**Background**

We supply joint components to machine builders, who fit them into their own robot arms. They need a compact strain wave gear unit, sold without a motor, that also carries the arm, because the host joint has no other bearing.

**Goals**

- Ratio 120:1.
- Output torque 40 N m rated and 87 N m peak.
- Tilting moment on the output 187 N m.
- Input speed up to 6,500 rpm.
- Backlash at the output 20 arcsec at most.
- Life 15,000 hours at rated torque and 2,000 rpm input.
- Length 37 mm at most over everything that protrudes; mass 0.9 kg at most.
- Works cost €320 at most.

**Constraints**

- Volume: 5,000 units a year.
- Arm: locates on a 90 mm diameter, in an H7 bore, or with a short 70 mm spigot at the rear. Twelve M3 bolts on an 84 mm circle.
- Frame: the motor flange has a 70 mm H7 bore. Twenty M3 bolts on a 62 mm circle, in eight groups 45° apart. Bolts in a group stand 11.25° apart; every second group lacks its middle bolt.
- Motor: standard servo with its own bearings, centred in the same flange. Shaft 14 mm with a 5 mm DIN 6885 key. Some hosts also bolt to the input with four M4 on a 27 mm circle.
- The motor flange and the arm close the two ends of the joint. Grease must not leak out between the turning and fixed parts.
- Indoor use, 0 to 40 °C. Cables pass outside the joint.
- The maker is a precision bearing and gear shop. Its smallest gear hob is module 0.3, and it has no machine for grinding profiles that are not round.

**Design reasoning**

## What the joint asks for

At 6,500 rpm the output turns at 6,500 / 120 = 54 rpm. The motor must give 87 / 120 = 0.73 N m at peak before losses, or about 1.0 N m at an estimated 73% efficiency.

At peak torque the arm's bolts must hold 87,000 / 42 = 2,070 N by friction, and the frame's 87,000 / 31 = 2,810 N. An M3 bolt of grade 8.8, tightened to 2.2 kN, holds about 330 N at a friction of 0.15. Twelve hold 3,960 N and twenty hold 6,600 N. The host's bolts can therefore carry the working torque, and my own screws only keep the unit together.

## Fitting gear and bearing into one length

| Choice | Alternative | Why it loses |
|---|---|---|
| Hat-shaped flexspline, rim turned outward | Cup with an inward floor | On a 40 mm bolt circle, peak torque needs 4,350 N of friction, or 14 M3 bolts. A further plate must carry it out to the 84 mm circle. |
| One row of crossed rollers | Two 70 x 90 x 10 ball bearings | They take 20 mm of length and fill the whole 90 mm, with no metal left for the arm's bolts. |
| One-piece outer ring with a filling hole | Outer ring split at the raceway | The 0.002 mm roller preload would depend on how the host tightens its bolts. |
| Ball bearing on the oval cam | Plain sliding cam | Sliding speed is π x 0.0491 x 6,500 / 60 = 16.7 m/s. |
| Cam keyed rigidly to the motor shaft | Floating coupling | It adds pieces and cost. The motor's bearings can centre the cam if the seats are close enough. |

The hat lets the roller bearing sit around the flexible tube. The outer ring and flexspline form the output; the inner ring and circular spline are fixed.

## Teeth finer than the hobs

Two teeth of difference give the ratio: 240 on the flexspline and 242 on the circular spline, so 240 / 2 = 120. At module 0.3, 240 teeth would measure 72 mm across, more than the bearing's 54 mm bore. I take a 50.8 mm pitch diameter, which is module 0.212. The flexspline's teeth are shaped on an arbor and the circular spline's are broached.

The cam moves the mouth 0.25 mm out on its long axis and 0.25 mm in on its short one. Over the balls the teeth engage 25.55 + 0.25 - 25.50 = 0.30 mm deep, and clear by 0.20 mm on the short axis. The tube leans as it bends, so its teeth travel only about 0.19 mm at their rear ends, where 0.14 mm of clearance remains. The teeth follow an arc of radius 350 mm along their length to suit that lean.

## A wall that bends and still carries torque

The tube and diaphragm are 0.3 mm thick. Peak torque gives a shear of 87,000 / (2π x 24.7² x 0.3) = 76 MPa in the tube. The wave adds bending of 210,000 x 0.15 x 3 x 0.25 / 24.7² = 39 MPa there, and about twice that under the teeth, where the wall is nearly 0.6 mm thick at the roots. The roots' notch and the tooth load come on top. The blend into the diaphragm is worse than the plain wall: I estimate 220 MPa there, still to be tested. It has a 2 mm radius outside and 2.3 mm inside, so the wall stays even.

## Carrying the arm on 36 rollers

Rollers of 5 x 4.8 mm lie crossed on a 70 mm circle. Each flank carries 4.15 mm of roller. The static rating is 44 x (1 - 3.54 / 70) x 36 x 4.15 x 3.54 = 22 kN. The tilting moment is equivalent to 2 x 187,000 / 70 = 5.3 kN, a factor of about 4. It pulls the worst arm bolt with about 4 x 187,000 / (12 x 84) = 740 N, and the worst frame bolt with about 4 x 187,000 / (20 x 62) = 600 N, both well below the 2.2 kN of preload.

A crossed roller is under 7 mm across as it enters, so it passes an 8 mm radial hole. A plug then carries the raceway across that hole. Its head stops it going in, and a pin half in its flank stops it turning or coming out.

## Keeping the cam and teeth on one axis

The flange that centres the motor sits on the circular spline's pilot. Two spigots, 53.995 h5 in 54 H6 and 72.995 h5 in 73 H6, lead from there to the flexspline. Each can be off by (0.005 + 0.013 + 0.019) / 2 = 0.0185 mm. Four run-outs of 0.006 mm add 0.012 mm, which makes 0.049 mm from the pilot to the flexspline. I allow 0.05 mm there, a fifth of the wave. The flange's H7 bore on the h7 pilot can add (0.030 + 0.030) / 2 = 0.03 mm, and the motor's own fit comes on top, so the host has to centre the motor with care. That is 0.079 mm before the motor's fit: whether the teeth bear it must be worked out, and the buyer asked for the motor's run-out.

## Pieces at 5,000 a year

| Piece | Material | Process and what it asks |
|---|---|---|
| Circular spline | Ductile iron | Turned from hollow bar, drilled, broached, ground; the bore must be open right through |
| Inner and outer rings | 100Cr6 | Forged, turned, drilled, raceways hardened and ground; a relief at the point of each V |
| Filling plug | 100Cr6 | Turned, tapped, milled, hardened, ground to suit its own ring |
| Flexspline | 42CrMo4 | Forged, hardened and tempered to 36 HRC, turned, drilled, ground thin, teeth shaped, tumbled in shot, spigot ground to size |
| Cam | 42CrMo4 | Turned from tempered bar, milled, broached; oval ground in eight eccentric settings, whose arcs must still replace the model's ellipse |
| 36 spacers | PA6 | Injection moulded, parted through the web |
| Wave bearing | 100Cr6, cage PA6-GF30 | Bought complete, 35.6 x 49.1 x 8 mm |
| Rollers, pin, M3 x 8 screws | Steel | Bought; rollers in sorts of 0.001 mm |
| Shaft seal 68 x 78 x 4, two O-rings | NBR | Bought |

The cost aim settles the iron spline: it comes from bar, needs no hardening, and a broach cuts its teeth. The flexspline is tempered before cutting, so no quench can distort its wall or teeth.

The wave bearing has 23 balls in close grooves, 0.51 ball diameters in radius, for long life. The shaft seal closes the gap between the rings, and O-rings close both bolted joints. There are no cables, and the motor shaft fills the bore.

## Building it up, and getting back in

1. Measure the grooves, choose the roller sort, and nest the rings. Feed in greased rollers and spacers, then fit the plug and its pin.
2. Press in the seal.
3. Lay in the rear O-ring, pass the flexspline through from behind, and fit its four screws. The rim shuts the pin in.
4. Lay in the front O-ring and fit the circular spline with its four screws. The round flexspline's tips stand 0.05 mm beyond the spline's, so the thin mouth must spring a little: ease the spline on.
5. Press the wave bearing onto the cam, grease the balls and teeth, and turn this group in from the front.

For service, the cam and its bearing come out at the front first. The plug stays with its ring.

## Check against the brief

- **Ratio 120:1:** met.
- **Torque 40 and 87 N m:** to be tested, because fatigue at the flexspline's blend rests on an estimate. The stress there and at the tooth roots must be worked out first.
- **Tilting moment 187 N m:** met by the rollers, at about 4 times static safety, and about 2 even if one neighbour takes the whole load of a roller crossing the plug.
- **6,500 rpm:** to be tested for heating.
- **Backlash 20 arcsec:** to be tested. The 0.003 mm flank play would allow a single tooth 0.003 / 25.65 rad = 24 arcsec, but the teeth on either side of the long axis touch sooner, and I estimate 15. Each cam must be paired with its measured bearing and splines to hold that.
- **Life 15,000 hours:** to be tested; I estimate 17,400 for the wave bearing. The crossed rollers' life under the tilting moment is still to be calculated.
- **Length 37 mm:** met, 33 mm from the rear screw heads to the cam face.
- **Mass 0.9 kg:** met on an estimate of 0.8 kg, to be weighed.
- **Arm, frame and motor interfaces:** met in size; the motor's centring is to be tested. An arm on the rear face needs four pockets for the 3 mm high screw heads, and the motor flange must clear the cam, which stands 1 mm proud of the circular spline. Both need the buyer's agreement, which I don't have yet.
- **Grease and 0 to 40 °C:** sealing to be tested, above all at the filling plug, which has only its close fit and no seal. Grease could leave there by the pin's vent, so a sealant for plug and pin must be specified. The NBR seals suit the temperatures.
- **5,000 a year:** the forging dies and spacer mould suit it; capacity to be tested.
- **Cost €320:** not costed, which must be done before release. The rigid cam, iron spline and bought wave bearing serve it.

Some weak spots stay open. The motor must centre the cam and hold it axially; the cam has no clamp or set screw, so I must ask the buyer what holds it on the shaft. The plug's flanks lie 0.005 mm back, so a roller crossing it loses its preload. Only 1.6 mm of steel lies between the outer raceway's relief and the bolt holes, and its stress needs a calculation. Pairing cams and grinding plugs to their rings takes skilled time.

design.py (build123d, millimetres) builds the pieces and their assembly, and ends with product, the parts list, where each made piece names the folder of its shop programs. Its other words: bodies: what moves as one, the first standing still; joins: how the copies of a body hold; joints: a tree, each at 0 in the pose drawn; flexible: thin and springy; couples: gears, screws, belts and cables; followers: pushed along until they touch; order: each copy with the way it comes from, and how far; show: about six seconds of the product at work; stands: false if it is held, hung or bolted down; mounted: what a wall, door or bench holds; hosted: borne by the machine named in part_of; planet: wheels on a carrier; bends: pressed aside as the other moves; part_of: the larger machine; yearly: how many are made in a year; spec: the ratings, loads, sizes and flows of such a product; turn: leaves its place by turning; aside: pushed off its place meanwhile; tolerances: datums, sizes and fits that matter, by piece.

FILE: design.py
"""Hat-type strain wave gear unit, size 20, 120:1, with a crossed roller output bearing."""

from math import asin, atan, cos, degrees, hypot, pi, radians, sin, sqrt, tan

from build123d import *


# Each ring has its axis on z, and its rear face at z = 0 unless it says otherwise; the input side is +z.
EDGE = 0.3                                          # usual chamfer
FINE_EDGE = 0.2                                     # at holes and on thin rings
BOLT_HOLE = 3.5                                     # clearance for M3
M3, M3_CORE, M3_PITCH = 3, 2.5, 0.5
M4, M4_CORE, M4_PITCH = 4, 3.3, 0.7
THREAD_DEPTH, CORE_DEPTH = 6, 7.5                   # M3 in both bearing rings
PILOT_PLAY = 0.005                                  # off each spigot's diameter, which is ground to h5
RUN_OUT = 0.006                                     # of each spigot and its bore, ground in one holding with what they centre

# Outer ring
OUTER_D, OUTER_W, OUTER_EDGE = 90, 17.5, 0.5        # h7 pilot
OUTER_BORE = 70.6
OUTER_PCD, OUTER_HOLES, OUTER_FIRST = 84, 12, 15
RIM_SCREWS, RIM_SCREW_FIRST = 4, 30
RIM_SEAT_D, RIM_SEAT_DEPTH = 73, 2                  # H6, centres the flexspline
RIM_GROOVE_D, RIM_GROOVE_W = 76.5, 1.5              # mean diameter of the O-ring's groove
SEAL_D, SEAL_BORE, SEAL_W = 78, 68, 4               # rotary shaft seal TC 68 x 78 x 4; its oversize for the seat is left out
SEAL_SEAT_DEPTH, SEAL_SEAT_FILLET = 4.2, 0.5
SEAL_GRIP = 0.1                                     # of the lips on their land
PANEL_D, PANEL_W, PANEL_DEPTH = 74.8, 1.2, 0.1      # sunken panel in the seal's back
PANEL_FIRST, PANEL_ARC = -70, 135

# Crossed rollers and their filling plug
ROLLER_PCD, ROLLERS = 70, 36
ROLLER_D, ROLLER_L, ROLLER_EDGE = 5, 4.8, 0.3
PRELOAD = 0.002                                     # on each roller; the rollers' sort is chosen to suit the measured grooves
VEE = (ROLLER_D - PRELOAD) / sqrt(2)                # from the rollers' centre to the point of a 90 degree groove
RELIEF_W, RELIEF_DEPTH = 0.6, 0.1                   # grinding relief at that point
SPACER_D, SPACER_T, SPACER_CRADLE_R = 4.2, 2, 2.6
SPACER_WEB = 1.03                                   # leaves 1.7 of play in the row, too little for a spacer to turn over
ROW_SINE = sin(pi / ROLLERS)
SPACER_TILT = degrees(atan(ROW_SINE))               # a spacer seats square to the axes of both its rollers, inside their circle
SPACER_PCD = ROLLER_PCD * cos(pi / ROLLERS) / (1 + ROW_SINE ** 2)
ROW_PLAY = ROLLERS * (ROLLER_PCD * ROW_SINE / hypot(1, ROW_SINE) - ROLLER_D - SPACER_WEB)
PLUG_D, PLUG_PLAY, PLUG_SUNK, PLUG_ANGLE = 8, 0.005, 0.3, 180
PLUG_BACK = 0.005                                   # its flanks lie so far behind the ring's, so that no roller meets a proud edge
PLUG_RELIEF_W = 1                                   # its relief is milled
PLUG_HEAD_D, PLUG_HEAD_T, PLUG_SEAT_D = 9.5, 1.2, 10    # the head stops the plug in its counterbore
PLUG_SLOT_W, PLUG_SLOT_DEPTH = 1, 0.5               # turns it into line with the pin
DRAW_DEPTH, DRAW_CORE_DEPTH = 3.5, 4.3              # M3, to set the plug and to draw it
PIN_D, PIN_L, PIN_SUNK = 3, 12, 0.5                 # dowel ISO 2338 m6, in an H7 hole that is honed through ring and plug together
PIN_OUT, PIN_SIDE = 41, PLUG_D / 2                  # it lies half in the plug's flank, so that the plug fits one way round only
KNOCK_OUT_D = 1.5                                   # vents the pin's hole, and takes a punch

# Inner ring
INNER_W = 16.5
INNER_D, INNER_BORE = 69.4, 54                      # the bore is H6 and centres the circular spline
INNER_SHOULDER = 9.5                                # length of the raceway's shoulder
SEAL_LEAD = 0.6                                     # length of the lead-in for the seal's lips
SPLINE_GROOVE_D = 56.8                              # recess for the O-ring
CORD, CORD_ROOM = 1, 0.8                            # both O-rings, and what they are squeezed to

# Gearing; the input turns at 6,500 rpm at most
RATED_TORQUE, PEAK_TORQUE = 40, 87                  # N m at the output
TILT_MOMENT = 187                                   # N m on the output bearing, whose rollers give a static rating of 22 kN
FLEX_TEETH = 240
SPLINE_TEETH = FLEX_TEETH + 2
RATIO = FLEX_TEETH / (SPLINE_TEETH - FLEX_TEETH)
PITCH_D = 50.8
MODULE = PITCH_D / FLEX_TEETH
TOOTH_T = pi * MODULE / 2
ADDENDUM, DEDENDUM = 0.7 * MODULE, 1.25 * MODULE
FLANK, TIP_ARC = 15, 0.5                            # double-arc teeth: the flank's angle at the pitch circle, and the arc above it
ROOT_R = (TOOTH_T / 2 - DEDENDUM * tan(radians(FLANK))) / tan(radians(45 - FLANK / 2))   # the roots are fully rounded
CUTTER_REACH = MODULE                               # of the cutter's form above the pitch circle, past the turned tips
FLANK_PLAY = 0.003                                  # backlash is 20 arcsec at most; each cam is paired with its measured bearing and splines
WAVE = 0.25                                         # at the balls: out on the cam's long axis, in on its short one
MESH_R = PITCH_D / 2 + WAVE                         # the teeth engage 0.3 deep over the balls, and clear by 0.2 square to them
FLEX_TIP_R, SPLINE_TIP_R = PITCH_D / 2 + ADDENDUM, MESH_R - ADDENDUM

# Circular spline
SPLINE_D, SPLINE_T = 70, 7                          # h7 pilot
SPLINE_PILOT_L, SPLINE_RELIEF_D = 4, 69.6
SPLINE_MOUTH_D, SPLINE_MOUTH_ANGLE = 53.2, 30
SPIGOT_L, SPLINE_LEAD = 2.5, 0.5
SPLINE_PCD, SPLINE_GROUPS, SPLINE_STEP = 62, 8, 11.25
COUNTERBORE_D, COUNTERBORE_DEPTH = 6, 3.5

# Flexspline
FLEX_L, RIM_T = 28.6, 3
RIM_BORE, RIM_BORE_FILLET = 70, 0.8                 # H7 pilot
RIM_SPIGOT_L = 1.5
FLEX_WALL, FLEX_BLEND = 0.3, 2                      # tube and diaphragm
TOOTH_W, TOOTH_RAMP = 8, 1.5
# The tube leans as it bends. Its teeth fall toward the mouth along an arc, which also eases their rear ends, where the tips pass closest
LEAD_R, LEAD_TOP = 350, 21.5

# Wave bearing, 35.6 x 49.1 x 8 while it is round, with a snap cage
WAVE_BORE, WAVE_INNER_D, WAVE_INNER_W = 35.6, 38.8, 8
WAVE_D, WAVE_OUTER_BORE, WAVE_OUTER_W = 49.1, 46.9, 7.2
BALLS, BALL_D, BALL_PCD = 23, 4.763, 42.8           # 3/16 inch
WAVE_CLEARANCE = 0.012                              # radial, as bought; the cam's press takes up most of it
CONFORMITY = 0.51                                   # the close grooves of a long-life bearing: their radius in ball diameters
BALL_PLAY, BALL_GROOVE_R = WAVE_CLEARANCE / 4, CONFORMITY * BALL_D
CAGE_BORE, CAGE_D, CAGE_DRAFT = 40, 46, 1
CAGE_BACK, CAGE_FINGER = 3.6, 1.8                   # behind and before the pockets' centres
POCKET_D = 5.15                                     # room for each ball to ride WAVE out and in, and half of that ahead and behind
SNAP_NECK, POCKET_MOUTH = 4.74, 4.8                 # between the lips that snap over a ball, and at their lead-in
POCKET_FIRST = -2

# Cam
CAM_L, CAM_EDGE = 13.5, 0.4
CAM_PRESS = 0.01                                    # k5, over the bearing's bore
CAM_BORE, KEY_W, KEY_TO = 14, 5, 9.3                # H7, with the DIN 6885 keyway of a 14 mm motor shaft
CAM_PCD, CAM_HOLES = 27, 4
CAM_SHOULDER_D, CAM_SHOULDER_T, CAM_HUB_D = 37.8, 1.5, 22
CAM_FLANGE_D, CAM_FLANGE_STEP = 43, 0.3             # stands behind the cage, clear of it, and keeps it on the balls
CAM_NECK_D, CAM_NECK_W = 34.8, 1                    # grinding relief at the shoulder

# Screws ISO 4762 M3 x 8, set with threadlocker. They keep the unit together; the host's bolts carry the torque.
SCREW_L, HEAD_D, HEAD_H, HEAD_ROUND, SOCKET_AF, SOCKET_DEPTH = 8, 5.5, 3, 0.6, 2.5, 1.6

# Places along the axis, from the rear face of the rim
OUTER_Z = RIM_T
INNER_Z = RIM_T + RIM_SPIGOT_L + 1                  # 1 clear of the diaphragm
ROLLER_Z = 10.5
SEAL_Z = OUTER_Z + OUTER_W - SEAL_SEAT_DEPTH
SPLINE_Z = INNER_Z + INNER_W
BALL_Z = 26
CAM_Z = BALL_Z + WAVE_INNER_W / 2 - CAM_L

# Places round the axis, anticlockwise on the input face
SPLINE_TURN, CAM_TURN, CAGE_TURN = 6, 136, 134.5
OUTER_ANGLES = [OUTER_FIRST + 360 / OUTER_HOLES * k for k in range(OUTER_HOLES)]
RIM_SCREW_ANGLES = [RIM_SCREW_FIRST + 360 / RIM_SCREWS * k for k in range(RIM_SCREWS)]
SPLINE_ANGLES = [360 / SPLINE_GROUPS * k + SPLINE_STEP * side for k in range(SPLINE_GROUPS) for side in (-1, 0, 1)]
SPLINE_SCREW_ANGLES = [360 / SPLINE_GROUPS * k for k in range(1, SPLINE_GROUPS, 2)]
CAM_ANGLES = [360 / CAM_HOLES * k for k in range(CAM_HOLES)]
BALL_ANGLES = [POCKET_FIRST + 360 / BALLS * k for k in range(BALLS)]
ROLLER_ANGLES = [PLUG_ANGLE + 360 / ROLLERS * k for k in range(ROLLERS)]
SPACER_ANGLES = [angle + 180 / ROLLERS for angle in ROLLER_ANGLES]
PIN_PCD, PIN_ANGLE = 2 * hypot(PIN_OUT, PIN_SIDE), PLUG_ANGLE + degrees(atan(PIN_SIDE / PIN_OUT))
# The splines are timed so that tooth faces gap on the cam's long axis.
FLEX_FIRST_GAP = 180 / FLEX_TEETH
SPLINE_FIRST_GAP = CAM_TURN * (1 - FLEX_TEETH / SPLINE_TEETH) - SPLINE_TURN


def polar(r, angle):
    return r * cos(radians(angle)), r * sin(radians(angle))


def on_face(pcd, angles, z, way=1):
    """Planes for holes on a circle, in a face that looks along +z or -z."""
    return [Plane((*polar(pcd / 2, angle), z), z_dir=(0, 0, way)) for angle in angles]


def radial(r, angle, z=0):
    """A plane that looks away from the axis, with its y along it."""
    return Plane((*polar(r, angle), z), x_dir=(*polar(1, angle + 90), 0), z_dir=(*polar(1, angle), 0))


def section(corners, blends=()):
    """Half section of a turned piece from its (r, z) corners; blends are (corner, radius)."""
    with BuildSketch(Plane.XZ) as sketch:
        Polygon(*corners, align=None)
        for corner, radius in blends:
            fillet(sketch.vertices().sort_by_distance(corner)[0], radius)
    return sketch.sketch


def oval(d, z):
    """What the wave makes of a circle of diameter d; the long axis is x."""
    with BuildSketch(Plane.XY.offset(z)) as sketch:
        Ellipse(d / 2 + WAVE, d / 2 - WAVE)
    return sketch.sketch


def raceway(shoulder_r, z, side, back=0, relief=RELIEF_W):
    """Corners of a V groove with its relief, rising in z; side is 1 in the outer ring and -1 in the inner; back sets its flanks back."""
    point = ROLLER_PCD / 2 + side * (VEE + back * sqrt(2))
    half, flank_end, floor = abs(point - shoulder_r), point - side * relief / 2, point + side * RELIEF_DEPTH
    return [(shoulder_r, z - half), (flank_end, z - relief / 2), (floor, z - relief / 2),
            (floor, z + relief / 2), (flank_end, z + relief / 2), (shoulder_r, z + half)]


def tooth_gap(pitch_r, width, side):
    """One gap on the x axis, of that width on the pitch circle; side is 1 between outer teeth and -1 between inner ones."""
    low = radians(FLANK)
    high = asin(sin(low) + CUTTER_REACH / TIP_ARC)
    root_x, root_y = pitch_r - side * (DEDENDUM - ROOT_R * (1 - sin(low))), ROOT_R * cos(low) + (width - TOOTH_T) / 2
    tip_x, tip_y = pitch_r + side * CUTTER_REACH, width / 2 + TIP_ARC * (cos(low) - cos(high))
    with BuildSketch() as gap:
        with BuildLine():
            ThreePointArc((root_x, -root_y), (pitch_r - side * DEDENDUM, 0), (root_x, root_y))
            for way in (-1, 1):
                flank = Line((root_x, way * root_y), (pitch_r, way * width / 2))
                TangentArc(flank @ 1, (tip_x, way * tip_y), tangent=flank % 1)
            Line((tip_x, -tip_y), (tip_x, tip_y))
        make_face()
    return gap.sketch


def lead(z):
    """How far the flexspline's teeth stand out at z, against their place over the balls."""
    return ((BALL_Z - LEAD_TOP) ** 2 - (z - LEAD_TOP) ** 2) / (2 * LEAD_R)


def flex_gap(z):
    return tooth_gap(PITCH_D / 2 + lead(z), TOOTH_T, 1)


def spline_gap():
    return tooth_gap(MESH_R, TOOTH_T + FLANK_PLAY, -1)


def make_outer_ring():
    r, bore, seal, seat = OUTER_D / 2, OUTER_BORE / 2, SEAL_D / 2, RIM_SEAT_D / 2
    race_z, floor, plug_seat = ROLLER_Z - OUTER_Z, OUTER_W - SEAL_SEAT_DEPTH, r - PLUG_SUNK - PLUG_HEAD_T
    with BuildPart() as ring:
        revolve(section([
            (seat + EDGE, 0), (seat, EDGE), (seat, RIM_SEAT_DEPTH), (bore, RIM_SEAT_DEPTH), *raceway(bore, race_z, 1),
            (bore, floor), (seal, floor), (seal, OUTER_W - EDGE), (seal + EDGE, OUTER_W),
            (r - OUTER_EDGE, OUTER_W), (r, OUTER_W - OUTER_EDGE), (r, EDGE), (r - EDGE, 0)],
            [((seal, floor), SEAL_SEAT_FILLET)]), Axis.Z)
        with BuildSketch():  # O-ring groove
            Circle((RIM_GROOVE_D + RIM_GROOVE_W) / 2)
            Circle((RIM_GROOVE_D - RIM_GROOVE_W) / 2, mode=Mode.SUBTRACT)
        extrude(amount=CORD_ROOM, mode=Mode.SUBTRACT)
        with Locations(*on_face(OUTER_PCD, OUTER_ANGLES, OUTER_W), *on_face(OUTER_PCD, OUTER_ANGLES, 0, -1)):
            CounterSinkHole(BOLT_HOLE / 2, BOLT_HOLE / 2 + FINE_EDGE, counter_sink_angle=90)
        with Locations(*on_face(OUTER_PCD, RIM_SCREW_ANGLES, 0, -1)):
            Hole(M3_CORE / 2, CORE_DEPTH)
            CounterSinkHole(M3 / 2, M3 / 2 + FINE_EDGE, THREAD_DEPTH, 90)
        with Locations(radial(r, PLUG_ANGLE, race_z)):  # seat for the plug's head
            CounterSinkHole(PLUG_SEAT_D / 2, PLUG_SEAT_D / 2 + EDGE, PLUG_SUNK + PLUG_HEAD_T, 90)
        with Locations(radial(plug_seat, PLUG_ANGLE, race_z)):  # filling hole
            CounterSinkHole(PLUG_D / 2, PLUG_D / 2 + EDGE, plug_seat - ROLLER_PCD / 2, 90)
        with Locations(*on_face(PIN_PCD, [PIN_ANGLE], 0, -1)):  # for the plug's pin
            CounterSinkHole(PIN_D / 2, PIN_D / 2 + FINE_EDGE, PIN_SUNK + PIN_L, 90)
        with Locations(*on_face(PIN_PCD, [PIN_ANGLE], PIN_SUNK + PIN_L, -1)):  # the pin stops on this cone
            CounterSinkHole(KNOCK_OUT_D / 2, PIN_D / 2, counter_sink_angle=140)
    return ring.part


def make_inner_ring():
    r, land, bore, recess = INNER_D / 2, SEAL_BORE / 2, INNER_BORE / 2, SPLINE_GROOVE_D / 2
    floor = INNER_W - CORD_ROOM
    with BuildPart() as ring:
        revolve(section([
            (bore + EDGE, 0), (r - EDGE, 0), (r, EDGE), *raceway(r, ROLLER_Z - INNER_Z, -1),
            (r, INNER_SHOULDER), (land, INNER_SHOULDER + r - land), (land, INNER_W - SEAL_LEAD), (land - EDGE, INNER_W),
            (recess, INNER_W), (recess, floor), (bore + EDGE, floor), (bore, floor - EDGE), (bore, EDGE)]), Axis.Z)
        with Locations(*on_face(SPLINE_PCD, SPLINE_ANGLES, INNER_W)):
            Hole(M3_CORE / 2, CORE_DEPTH)
            CounterSinkHole(M3 / 2, M3 / 2 + FINE_EDGE, THREAD_DEPTH, 90)
    return ring.part


def make_filling_plug():
    # Lies along x, from the rollers' centre outward. The V in its nose carries the outer ring's raceway across the filling hole
    centre, r, head = -ROLLER_PCD / 2, (PLUG_D - PLUG_PLAY) / 2, PLUG_HEAD_D / 2
    nose, end = centre + OUTER_BORE / 2, centre + OUTER_D / 2 - PLUG_SUNK
    with BuildPart() as plug:
        with BuildSketch():
            Polygon((nose, 0), (end, 0), (end, head - FINE_EDGE), (end - FINE_EDGE, head), (end - PLUG_HEAD_T, head),
                    (end - PLUG_HEAD_T, r), (nose + FINE_EDGE, r), (nose, r - FINE_EDGE), align=None)
        revolve(axis=Axis.X)
        revolve(section([(centre + x, z) for x, z in raceway(OUTER_BORE / 2 - EDGE, 0, 1, PLUG_BACK, PLUG_RELIEF_W)]), Axis((centre, 0, 0), (0, 0, 1)), mode=Mode.SUBTRACT)
        with Locations((centre + PIN_OUT, PIN_SIDE, head)):
            Hole(PIN_D / 2)
        with Locations(Plane.YZ.offset(end)):
            Hole(M3_CORE / 2, DRAW_CORE_DEPTH)
            CounterSinkHole(M3 / 2, M3 / 2 + PLUG_SLOT_DEPTH, DRAW_DEPTH, 90)
            Box(PLUG_SLOT_W, PLUG_SEAT_D, 2 * PLUG_SLOT_DEPTH, mode=Mode.SUBTRACT)
    return plug.part


def make_spacer():
    # A disc with a cradle on each side, crossed like its two rollers
    with BuildPart() as spacer:
        Cylinder(SPACER_D / 2, SPACER_T)
        for side, turn in ((1, (90, 0, 0)), (-1, (0, 90, 0))):
            with Locations((0, 0, side * (SPACER_WEB / 2 + SPACER_CRADLE_R))):
                Cylinder(SPACER_CRADLE_R, 2 * SPACER_D, rotation=turn, mode=Mode.SUBTRACT)
    return spacer.part


def make_circular_spline():
    # z = 0 is the face that bears on the inner ring; the spigot lies below it.
    r, relief, spigot = SPLINE_D / 2, SPLINE_RELIEF_D / 2, (INNER_BORE - PILOT_PLAY) / 2
    step, mouth, bore = SPLINE_T - SPLINE_PILOT_L, SPLINE_MOUTH_D / 2, SPLINE_TIP_R
    with BuildPart() as gap:
        extrude(spline_gap(), amount=SPLINE_T, both=True)
    with BuildPart() as spline:
        revolve(section([
            (bore + SPLINE_LEAD, -SPIGOT_L), (spigot - EDGE, -SPIGOT_L), (spigot, EDGE - SPIGOT_L), (spigot, 0),
            (relief - FINE_EDGE, 0), (relief, FINE_EDGE), (relief, step - r + relief), (r, step),
            (r, SPLINE_T - EDGE), (r - EDGE, SPLINE_T), (mouth, SPLINE_T),
            (bore, SPLINE_T - (mouth - bore) * tan(radians(SPLINE_MOUTH_ANGLE))), (bore, SPLINE_LEAD - SPIGOT_L)]), Axis.Z)
        with Locations(*on_face(SPLINE_PCD, SPLINE_ANGLES, SPLINE_T)):
            CounterSinkHole(BOLT_HOLE / 2, BOLT_HOLE / 2 + FINE_EDGE, counter_sink_angle=90)
        with Locations(*on_face(SPLINE_PCD, SPLINE_SCREW_ANGLES, SPLINE_T)):
            CounterSinkHole(COUNTERBORE_D / 2, COUNTERBORE_D / 2 + FINE_EDGE, COUNTERBORE_DEPTH, 90)
        with PolarLocations(0, SPLINE_TEETH, SPLINE_FIRST_GAP):
            add(gap.part, mode=Mode.SUBTRACT)
    return spline.part


def make_flexspline():
    # Drawn round, as it is made: the oval wave bearing presses WAVE into its mouth at two places, and springs the teeth into mesh
    r, pilot, spigot, bore = OUTER_D / 2, RIM_BORE / 2, (RIM_SEAT_D - PILOT_PLAY) / 2, WAVE_D / 2
    tube, front, teeth = bore + FLEX_WALL, RIM_T + RIM_SPIGOT_L, FLEX_L - TOOTH_W
    back, middle, reach = front - FLEX_WALL, FLEX_L - TOOTH_W / 2, TOOTH_W / 2 + TOOTH_RAMP
    with BuildPart() as gap:
        for z in (middle - reach, middle, middle + reach):
            with BuildSketch(Plane.XY.offset(z)):
                add(flex_gap(z))
        loft()
    with BuildPart() as flexspline:
        revolve(section([
            (pilot + EDGE, 0), (r - EDGE, 0), (r, EDGE), (r, RIM_T - FINE_EDGE), (r - FINE_EDGE, RIM_T),
            (spigot, RIM_T), (spigot, front - EDGE), (spigot - EDGE, front), (tube, front),
            (tube, teeth - TOOTH_RAMP), (FLEX_TIP_R, teeth), (FLEX_TIP_R, FLEX_L - FINE_EDGE), (FLEX_TIP_R - FINE_EDGE, FLEX_L),
            (bore + EDGE, FLEX_L), (bore, FLEX_L - EDGE), (bore, back), (pilot, back), (pilot, EDGE)],
            [((tube, front), FLEX_BLEND), ((bore, back), FLEX_BLEND + FLEX_WALL), ((pilot, back), RIM_BORE_FILLET)]), Axis.Z)
        with Locations(*on_face(OUTER_PCD, OUTER_ANGLES + RIM_SCREW_ANGLES, 0, -1)):
            CounterSinkHole(BOLT_HOLE / 2, BOLT_HOLE / 2 + FINE_EDGE, counter_sink_angle=90)
        with PolarLocations(0, FLEX_TEETH, FLEX_FIRST_GAP):
            add(gap.part, mode=Mode.SUBTRACT)
    return flexspline.part


def make_cam():
    # The keyway and the oval's long axis lie along x.
    seat, hub, shoulder, flange, neck = WAVE_BORE + CAM_PRESS, CAM_HUB_D / 2, CAM_SHOULDER_D / 2, CAM_FLANGE_D / 2, CAM_NECK_D / 2
    seat_z = CAM_L - WAVE_INNER_W
    disc_z, flange_z, neck_z = seat_z - CAM_SHOULDER_T, seat_z - CAM_FLANGE_STEP, seat_z + CAM_NECK_W
    with BuildPart() as cam:
        revolve(section([(0, 0), (hub - EDGE, 0), (hub, EDGE), (hub, disc_z), (flange - EDGE, disc_z), (flange, disc_z + EDGE),
                         (flange, flange_z - FINE_EDGE), (flange - FINE_EDGE, flange_z), (shoulder, flange_z), (shoulder, seat_z),
                         (neck, seat_z), (neck, neck_z), (0, neck_z)]), Axis.Z)
        extrude(oval(seat, neck_z), amount=CAM_L - neck_z)
        chamfer(cam.edges().sort_by(Axis.Z)[-1], CAM_EDGE)
        with Locations(Plane.XY.offset(CAM_L), Plane.YX):
            CounterSinkHole(CAM_BORE / 2, CAM_BORE / 2 + FINE_EDGE, counter_sink_angle=90)
        with BuildSketch():
            Rectangle(KEY_TO, KEY_W, align=(Align.MIN, Align.CENTER))
        extrude(amount=CAM_L, mode=Mode.SUBTRACT)
        with Locations(*on_face(CAM_PCD, CAM_ANGLES, CAM_L)):
            CounterSinkHole(M4 / 2, M4 / 2 + EDGE, counter_sink_angle=90)
    return cam.part


def make_wave_ring(d, bore, width, side):
    # A ring of the wave bearing, oval as it sits on the cam, about the balls' plane; side is 1 for the outer one.
    groove_d = BALL_PCD + side * (BALL_D + 2 * BALL_PLAY - 2 * BALL_GROOVE_R)
    with BuildPart() as ring:
        extrude(oval(d, 0), amount=width / 2, both=True)
        extrude(oval(bore, 0), amount=width / 2, both=True, mode=Mode.SUBTRACT)
        chamfer(ring.faces().filter_by(Axis.Z).edges(), FINE_EDGE)
        with BuildSketch(Plane.XZ):
            with Locations((groove_d / 2 + WAVE, 0)):
                Circle(BALL_GROOVE_R)
        sweep(path=oval(groove_d, 0).wire(), is_frenet=True, mode=Mode.SUBTRACT)
    return ring.part


def make_cage():
    # Snap cage; z = 0 is the balls' plane. It stays round. Its pockets are hollow spheres, so each finger is waisted between two balls,
    # and spreads over them at its tip.
    lean, pocket_r = (CAGE_BACK + CAGE_FINGER) * tan(radians(CAGE_DRAFT)), POCKET_D / 2
    neck = (SNAP_NECK / 2, sqrt(POCKET_D ** 2 - SNAP_NECK ** 2) / 2)
    with BuildPart() as pocket:
        with BuildSketch(Plane.XZ):
            with BuildLine():
                ThreePointArc((0, -pocket_r), (pocket_r, 0), neck)
                Polyline(neck, (POCKET_MOUTH / 2, CAGE_FINGER), (0, CAGE_FINGER), (0, -pocket_r))
            make_face()
        revolve(axis=Axis.Z)
    with BuildPart() as cage:
        revolve(section([(CAGE_BORE / 2, -CAGE_BACK), (CAGE_D / 2, -CAGE_BACK),
                         (CAGE_D / 2 - lean, CAGE_FINGER), (CAGE_BORE / 2 + lean, CAGE_FINGER)]), Axis.Z)
        with PolarLocations(BALL_PCD / 2, BALLS, POCKET_FIRST):
            add(pocket.part, mode=Mode.SUBTRACT)
    return cage.part


def make_shaft_seal():
    # Dust lip and flat back toward the input face; main lip and spring channel toward the rollers
    r, lip = SEAL_D / 2, SEAL_BORE / 2 - SEAL_GRIP
    with BuildPart() as seal:
        revolve(section([
            (r - 0.5, 0), (r, 0.8), (r, SEAL_W - 0.3), (r - 0.3, SEAL_W), (r - 2.7, SEAL_W), (lip + 1.3, SEAL_W - 1.1), (lip + 0.4, SEAL_W - 0.5),
            (lip, SEAL_W - 0.7), (lip, SEAL_W - 0.9), (lip + 0.8, 2.2), (lip, 1), (lip, 0.8), (lip + 0.6, 0.2),
            (lip + 1.8, 0.2), (lip + 1.8, 2), (lip + 2.6, SEAL_W - 1.1), (r - 1.1, SEAL_W - 1.1), (r - 1.1, 0)]), Axis.Z)
        with BuildSketch(Plane.XZ.rotated((0, 0, PANEL_FIRST))):
            with Locations((PANEL_D / 2, SEAL_W)):
                Rectangle(PANEL_W, 2 * PANEL_DEPTH)
        revolve(axis=Axis.Z, revolution_arc=PANEL_ARC, mode=Mode.SUBTRACT)
    return seal.part


def make_o_ring(bore):
    with BuildPart() as ring:
        Torus((bore + CORD) / 2, CORD / 2)
    return ring.part


def make_roller():
    with BuildPart() as roller:
        Cylinder(ROLLER_D / 2, ROLLER_L)
        chamfer(roller.edges().filter_by(GeomType.CIRCLE), ROLLER_EDGE)
    return roller.part


def make_ball():
    with BuildPart() as ball:
        Sphere(BALL_D / 2)
    return ball.part


def make_pin():
    with BuildPart() as pin:
        Cylinder(PIN_D / 2, PIN_L, align=(Align.CENTER, Align.CENTER, Align.MIN))
        chamfer(pin.edges().filter_by(GeomType.CIRCLE), EDGE)
    return pin.part


def make_screw():
    with BuildPart() as screw:
        revolve(section([(0, -SCREW_L), (M3 / 2 - EDGE, -SCREW_L), (M3 / 2, EDGE - SCREW_L), (M3 / 2, 0), (HEAD_D / 2, 0),
                         (HEAD_D / 2, HEAD_H), (0, HEAD_H)], [((HEAD_D / 2, HEAD_H), HEAD_ROUND)]), Axis.Z)
        with BuildSketch(Plane.XY.offset(HEAD_H)):
            RegularPolygon(SOCKET_AF / 2, 6, major_radius=False)
        extrude(amount=-SOCKET_DEPTH, mode=Mode.SUBTRACT)
    return screw.part


def place(z, angle=0, r=0):
    """A place along the axis, round it and out from it. The unit stands on its outer ring, input face toward -y."""
    return Location((0, 0, OUTER_D / 2), (90, 0, 0)) * Rot(0, 0, angle) * Pos(r, 0, z)


def ball_place(angle):
    """The balls ride out and in with the wave; their small lead and lag in the pockets is left out"""
    x, y = polar(1, CAGE_TURN + angle - CAM_TURN)
    return place(BALL_Z, CAGE_TURN + angle, 1 / hypot(x / (BALL_PCD / 2 + WAVE), y / (BALL_PCD / 2 - WAVE)))


BALL_PLACES = [ball_place(angle) for angle in BALL_ANGLES]
ROLLER_PLACES = [place(ROLLER_Z, a, ROLLER_PCD / 2) * Rot(0, 45 * (-1) ** k, 0) for k, a in enumerate(ROLLER_ANGLES)]
SPACER_PLACES = [place(ROLLER_Z, a, SPACER_PCD / 2) * Rot(90 + SPACER_TILT * (-1) ** k, 0, -45 * (-1) ** k) for k, a in enumerate(SPACER_ANGLES)]
SPLINE_SCREW_Z = SPLINE_Z + SPLINE_T - COUNTERBORE_DEPTH
RIM_CORD_BORE = RIM_GROOVE_D - CORD

if __name__ == "__main__":
    screw, roller, spacer, ball = make_screw(), make_roller(), make_spacer(), make_ball()
    assembly = Compound(children=[
        place(SPLINE_Z, SPLINE_TURN) * make_circular_spline(),  # Circular spline-1
        place(INNER_Z, SPLINE_TURN) * make_inner_ring(),  # Inner ring-1
        place(SPLINE_Z - CORD_ROOM / 2) * make_o_ring(INNER_BORE),  # Spline O-ring-1
        *[place(SPLINE_SCREW_Z, SPLINE_TURN + a, SPLINE_PCD / 2) * screw for a in SPLINE_SCREW_ANGLES],  # Spline screw
        place(OUTER_Z) * make_outer_ring(),  # Outer ring-1
        place(ROLLER_Z, PLUG_ANGLE, ROLLER_PCD / 2) * make_filling_plug(),  # Filling plug-1
        place(OUTER_Z + PIN_SUNK, PIN_ANGLE, PIN_PCD / 2) * make_pin(),  # Plug pin-1
        place(SEAL_Z) * make_shaft_seal(),  # Shaft seal-1
        place(OUTER_Z + CORD_ROOM / 2) * make_o_ring(RIM_CORD_BORE),  # Rim O-ring-1
        place(0) * make_flexspline(),  # Flexspline-1
        *[place(0, a, OUTER_PCD / 2) * Rot(180, 0, 0) * screw for a in RIM_SCREW_ANGLES],  # Rim screw
        *[at * roller for at in ROLLER_PLACES],  # Roller
        *[at * spacer for at in SPACER_PLACES],  # Spacer
        place(CAM_Z, CAM_TURN) * make_cam(),  # Cam-1
        place(BALL_Z, CAM_TURN) * make_wave_ring(WAVE_INNER_D, WAVE_BORE, WAVE_INNER_W, -1),  # Wave bearing inner ring-1
        place(BALL_Z, CAM_TURN) * make_wave_ring(WAVE_D, WAVE_OUTER_BORE, WAVE_OUTER_W, 1),  # Wave bearing outer ring-1
        *[at * ball for at in BALL_PLACES],  # Ball
        place(BALL_Z, CAGE_TURN) * make_cage(),  # Cage-1
    ])


def copies(name, count):
    return [f"{name}-{k + 1}" for k in range(count)]


FRONT, REAR = [0, -1, 0], [0, 1, 0]
ROLLER_CENTRE, BALL_CENTRE = list(place(ROLLER_Z).position), list(place(BALL_Z).position)
PLUG_WAY = [round(v, 6) for v in Plane(place(0, PLUG_ANGLE)).x_dir]
WAVE_BEARING = f"flexible thin-section ball bearing {WAVE_BORE} x {WAVE_D} x {WAVE_INNER_W}, radial clearance {WAVE_CLEARANCE}, conformity {CONFORMITY}"
BALL_NAMES, ROLLER_NAMES, SPACER_NAMES = copies("Ball", BALLS), copies("Roller", ROLLERS), copies("Spacer", ROLLERS)
SPLINE_SCREW_NAMES, RIM_SCREW_NAMES = copies("Spline screw", len(SPLINE_SCREW_ANGLES)), copies("Rim screw", RIM_SCREWS)

# The sprung outer ring keeps each ball on the inner one, so it rides out and in along its pocket as the wave passes.
BALL_BODIES = [f"ball {k + 1}" for k in range(BALLS)]
BALL_RIDES = [*(f"{body} ride" for body in BALL_BODIES[:-1]), "ball spin.slide"]
RIDE_RANGE = [way * 2 * (WAVE + 2 * BALL_PLAY) for way in (-1, 1)]

# Per turn of the input the balls roll on their grooves' bottoms; per turn of the output the rollers roll at mid-length.
BALL_ORBIT = (BALL_PCD - BALL_D - (BALL_PCD + BALL_D) / RATIO) / (2 * BALL_PCD)
BALL_SPIN = (BALL_ORBIT - 1) * (BALL_PCD - BALL_D) / BALL_D
ROLLER_ORBIT = (ROLLER_PCD + ROLLER_D / sqrt(2)) / (2 * ROLLER_PCD)
ROLLER_SPIN = ROLLER_ORBIT * (ROLLER_PCD - ROLLER_D / sqrt(2)) / ROLLER_D

# The grooves are measured and the rollers' sort is chosen. Rollers and spacers then go in through the filling hole and on round the raceway, the farthest first.
FEED = [(name, (PLUG_ANGLE - angle + 180) % 360 - 180)
        for name, angle in zip(ROLLER_NAMES[1:] + SPACER_NAMES, ROLLER_ANGLES[1:] + SPACER_ANGLES)]

product = {
    "name": f"Hat-type strain wave gear unit, size 20, {RATIO:.0f}:1, {RATED_TORQUE} N m",
    "yearly": 5000,
    "part_of": "robot joint",
    "stands": False,
    "mounted": ["Circular spline-1"],
    "pieces": {
        "Circular spline": {"folder": "circular_spline", "material": "ductile iron", "finish": "steel"},
        "Inner ring": {"folder": "inner_ring", "material": "bearing steel 100Cr6", "finish": "steel"},
        "Outer ring": {"folder": "outer_ring", "material": "bearing steel 100Cr6", "finish": "steel"},
        "Filling plug": {"folder": "filling_plug", "material": "bearing steel 100Cr6", "finish": "steel"},
        "Flexspline": {"folder": "flexspline", "material": "alloy steel 42CrMo4", "finish": "steel", "flexible": True},
        "Cam": {"folder": "cam", "material": "alloy steel 42CrMo4", "finish": "steel"},
        "Spacer": {"folder": "spacer", "material": "PA6", "finish": "white plastic"},
        # The wave bearing is bought complete: rings, balls and cage.
        "Wave bearing inner ring": {"bought": WAVE_BEARING, "material": "bearing steel 100Cr6", "finish": "steel"},
        "Wave bearing outer ring": {"bought": WAVE_BEARING, "material": "bearing steel 100Cr6", "finish": "steel"},
        "Ball": {"bought": WAVE_BEARING, "material": "bearing steel 100Cr6", "finish": "chrome"},
        "Cage": {"bought": WAVE_BEARING, "material": "PA6-GF30", "finish": "#9a6420 plastic"},
        "Roller": {"bought": f"cylindrical roller {ROLLER_D} x {ROLLER_L}, grade G2, in sorts of 0.001", "material": "bearing steel 100Cr6", "finish": "steel"},
        "Shaft seal": {"bought": f"rotary shaft seal TC {SEAL_BORE} x {SEAL_D} x {SEAL_W}", "material": "rubber NBR", "finish": "black rubber"},
        "Spline O-ring": {"bought": f"ORING {INNER_BORE}x{CORD}", "material": "rubber NBR"},
        "Rim O-ring": {"bought": f"ORING {RIM_CORD_BORE}x{CORD}", "material": "rubber NBR"},
        "Plug pin": {"bought": f"ISO2338 {PIN_D}x{PIN_L}"},
        "Spline screw": {"bought": f"ISO4762 M{M3}x{SCREW_L}", "finish": "zinc steel"},
        "Rim screw": {"bought": f"ISO4762 M{M3}x{SCREW_L}", "finish": "blackened steel"},
    },
    "bodies": {
        "fixed spline": ["Circular spline-1", "Inner ring-1", "Spline O-ring-1", *SPLINE_SCREW_NAMES],
        "output ring": ["Outer ring-1", "Filling plug-1", "Plug pin-1", "Shaft seal-1", "Rim O-ring-1", "Flexspline-1", *RIM_SCREW_NAMES],
        # The oval of both rings goes round with the cam; the outer ring's steel creeps back with the flexspline
        "wave generator": ["Cam-1", "Wave bearing inner ring-1", "Wave bearing outer ring-1"],
        "ball set": ["Cage-1"],
        **{body: [name] for body, name in zip(BALL_BODIES, BALL_NAMES)},
        "roller set": [*ROLLER_NAMES[:-1], *SPACER_NAMES],
        "roller": ROLLER_NAMES[-1:],
    },
    "joins": [
        ["Plug pin-1", "Outer ring-1", "press"],  # a transition fit, shut in by the flexspline's rim
        ["Shaft seal-1", "Outer ring-1", "press"],
        ["Wave bearing inner ring-1", "Cam-1", "press"],
    ],
    "joints": [
        # The motor's shaft centres the cam and holds it along the axis.
        {"name": "Input", "type": "hinge", "on": "fixed spline", "moves": "wave generator", "at": BALL_CENTRE, "axis": FRONT, "hosted": True},
        {"name": "output", "type": "hinge", "on": "fixed spline", "moves": "output ring", "at": ROLLER_CENTRE, "axis": FRONT},
        {"name": "ball orbit", "type": "hinge", "on": "wave generator", "moves": "ball set", "at": BALL_CENTRE, "axis": FRONT},
        *[{"name": ride, "type": "slide", "on": "ball set", "moves": body, "at": list(at.position), "axis": list(Plane(at).x_dir), "range": RIDE_RANGE}
          for ride, body, at in zip(BALL_RIDES[:-1], BALL_BODIES, BALL_PLACES)],
        {"name": "ball spin", "type": "turn-slide", "on": "ball set", "moves": BALL_BODIES[-1], "at": list(BALL_PLACES[-1].position),
         "axis": list(Plane(BALL_PLACES[-1]).x_dir), "about": FRONT, "range": {"slide": RIDE_RANGE}},
        {"name": "roller orbit", "type": "hinge", "on": "fixed spline", "moves": "roller set", "at": ROLLER_CENTRE, "axis": FRONT},
        {"name": "roller spin", "type": "hinge", "on": "roller set", "moves": "roller",
         "at": list(ROLLER_PLACES[-1].position), "axis": list(Plane(ROLLER_PLACES[-1]).z_dir)},
    ],
    "couples": [
        # The wave bearing pushes the flexspline's teeth into the circular spline's; each turn of the cam sets the flexspline back by two of them.
        {"follows": "output", "drive": "input", "ratio": -1 / RATIO, "between": ["Flexspline-1", "Wave bearing outer ring-1"]},
        {"follows": "ball orbit", "drive": "input", "ratio": BALL_ORBIT - 1, "between": [BALL_NAMES[-1], "Wave bearing inner ring-1"], "friction": True, "planet": True},
        {"follows": "ball spin.turn", "drive": "input", "ratio": BALL_SPIN, "between": [BALL_NAMES[-1], "Wave bearing inner ring-1"], "friction": True, "planet": True},
        {"follows": "roller orbit", "drive": "output", "ratio": ROLLER_ORBIT, "between": [ROLLER_NAMES[-1], "Inner ring-1"], "friction": True, "planet": True},
        {"follows": "roller spin", "drive": "output", "ratio": ROLLER_SPIN, "between": [ROLLER_NAMES[-1], "Outer ring-1"], "friction": True, "planet": True},
    ],
    "followers": [{"joint": ride, "between": [name, "Wave bearing inner ring-1"], "toward": -1} for ride, name in zip(BALL_RIDES, BALL_NAMES)],
    "bends": [["Flexspline-1", "Wave bearing outer ring-1"]],
    "order": [
        {"put": ["Inner ring-1"]},
        {"put": ["Outer ring-1"], "from": FRONT, "travel": 30},
        *[{"put": [name], "turn": {"at": ROLLER_CENTRE, "axis": FRONT, "angle": way}, "from": PLUG_WAY, "travel": 20}
          for name, way in sorted(FEED, key=lambda fed: -abs(fed[1]))],
        # The play of the whole row is gathered at the hole for the last roller.
        {"put": ROLLER_NAMES[:1], "from": PLUG_WAY, "travel": 20,
         "aside": {SPACER_NAMES[0]: [0, 0, -ROW_PLAY / 2], SPACER_NAMES[-1]: [0, 0, ROW_PLAY / 2]}},
        # Each plug goes back into the ring that it was honed with and ground for.
        {"put": ["Filling plug-1"], "from": PLUG_WAY, "travel": 20},
        {"put": ["Plug pin-1"], "from": REAR, "travel": 20},
        # Rollers, teeth and balls are greased as they go in; the host's adapter and cover shut the gear's grease space.
        {"put": ["Shaft seal-1"], "from": FRONT, "travel": 20},
        {"put": ["Rim O-ring-1"], "from": REAR, "travel": 10},
        {"put": ["Flexspline-1"], "from": REAR, "travel": 40},
        {"put": RIM_SCREW_NAMES, "from": REAR, "travel": 15},
        {"put": ["Spline O-ring-1"], "from": FRONT, "travel": 15},
        {"put": ["Circular spline-1"], "from": FRONT, "travel": 20},
        {"put": SPLINE_SCREW_NAMES, "from": FRONT, "travel": 20},
        {"group": "wave generator", "steps": [
            {"put": ["Wave bearing inner ring-1", "Wave bearing outer ring-1", "Cage-1", *BALL_NAMES]},
            {"put": ["Cam-1"], "from": REAR, "travel": 20}]},
        {"put": ["@wave generator"], "from": FRONT, "travel": 25},
    ],
    # The motor's pilot and the two spigots keep the cam and the flexspline on one axis.
    "tolerances": {
        "Circular spline": {"features": [{"at": [SPLINE_D / 2, 0, SPLINE_T - SPLINE_PILOT_L / 2], "size": "h7"},
                                         {"at": [(INNER_BORE - PILOT_PLAY) / 2, 0, -SPIGOT_L / 2], "size": "h5", "position": RUN_OUT}]},
        "Inner ring": {"features": [{"at": [INNER_BORE / 2, 0, INNER_W / 2], "size": "H6", "position": RUN_OUT}]},
        "Outer ring": {"features": [{"at": [RIM_SEAT_D / 2, 0, RIM_SEAT_DEPTH / 2], "size": "H6", "position": RUN_OUT}]},
        "Flexspline": {"features": [{"at": [(RIM_SEAT_D - PILOT_PLAY) / 2, 0, RIM_T + RIM_SPIGOT_L / 2], "size": "h5", "position": RUN_OUT}]},
    },
    "show": [{"move": {"input": 360}, "seconds": 2}, {"move": {"input": 360 + 180 * RATIO}, "seconds": 4}],
    "spec": {
        "size": [OUTER_D, CAM_Z + CAM_L + HEAD_H, OUTER_D],
        "grams": 800,
        "mates": [["Outer ring-1", f"PCD {OUTER_PCD}"], ["Circular spline-1", f"PCD {SPLINE_PCD}"], ["Cam-1", f"PCD {CAM_PCD}"]],
        "loads": [{"joint": "output", "newton_metres": PEAK_TORQUE},
                  {"on": "Outer ring-1", "newtons": round(1000 * TILT_MOMENT / (OUTER_PCD / 2)), "way": REAR,
                   "at": list(place(OUTER_Z + OUTER_W, 90, OUTER_PCD / 2).position)}],
    },
}
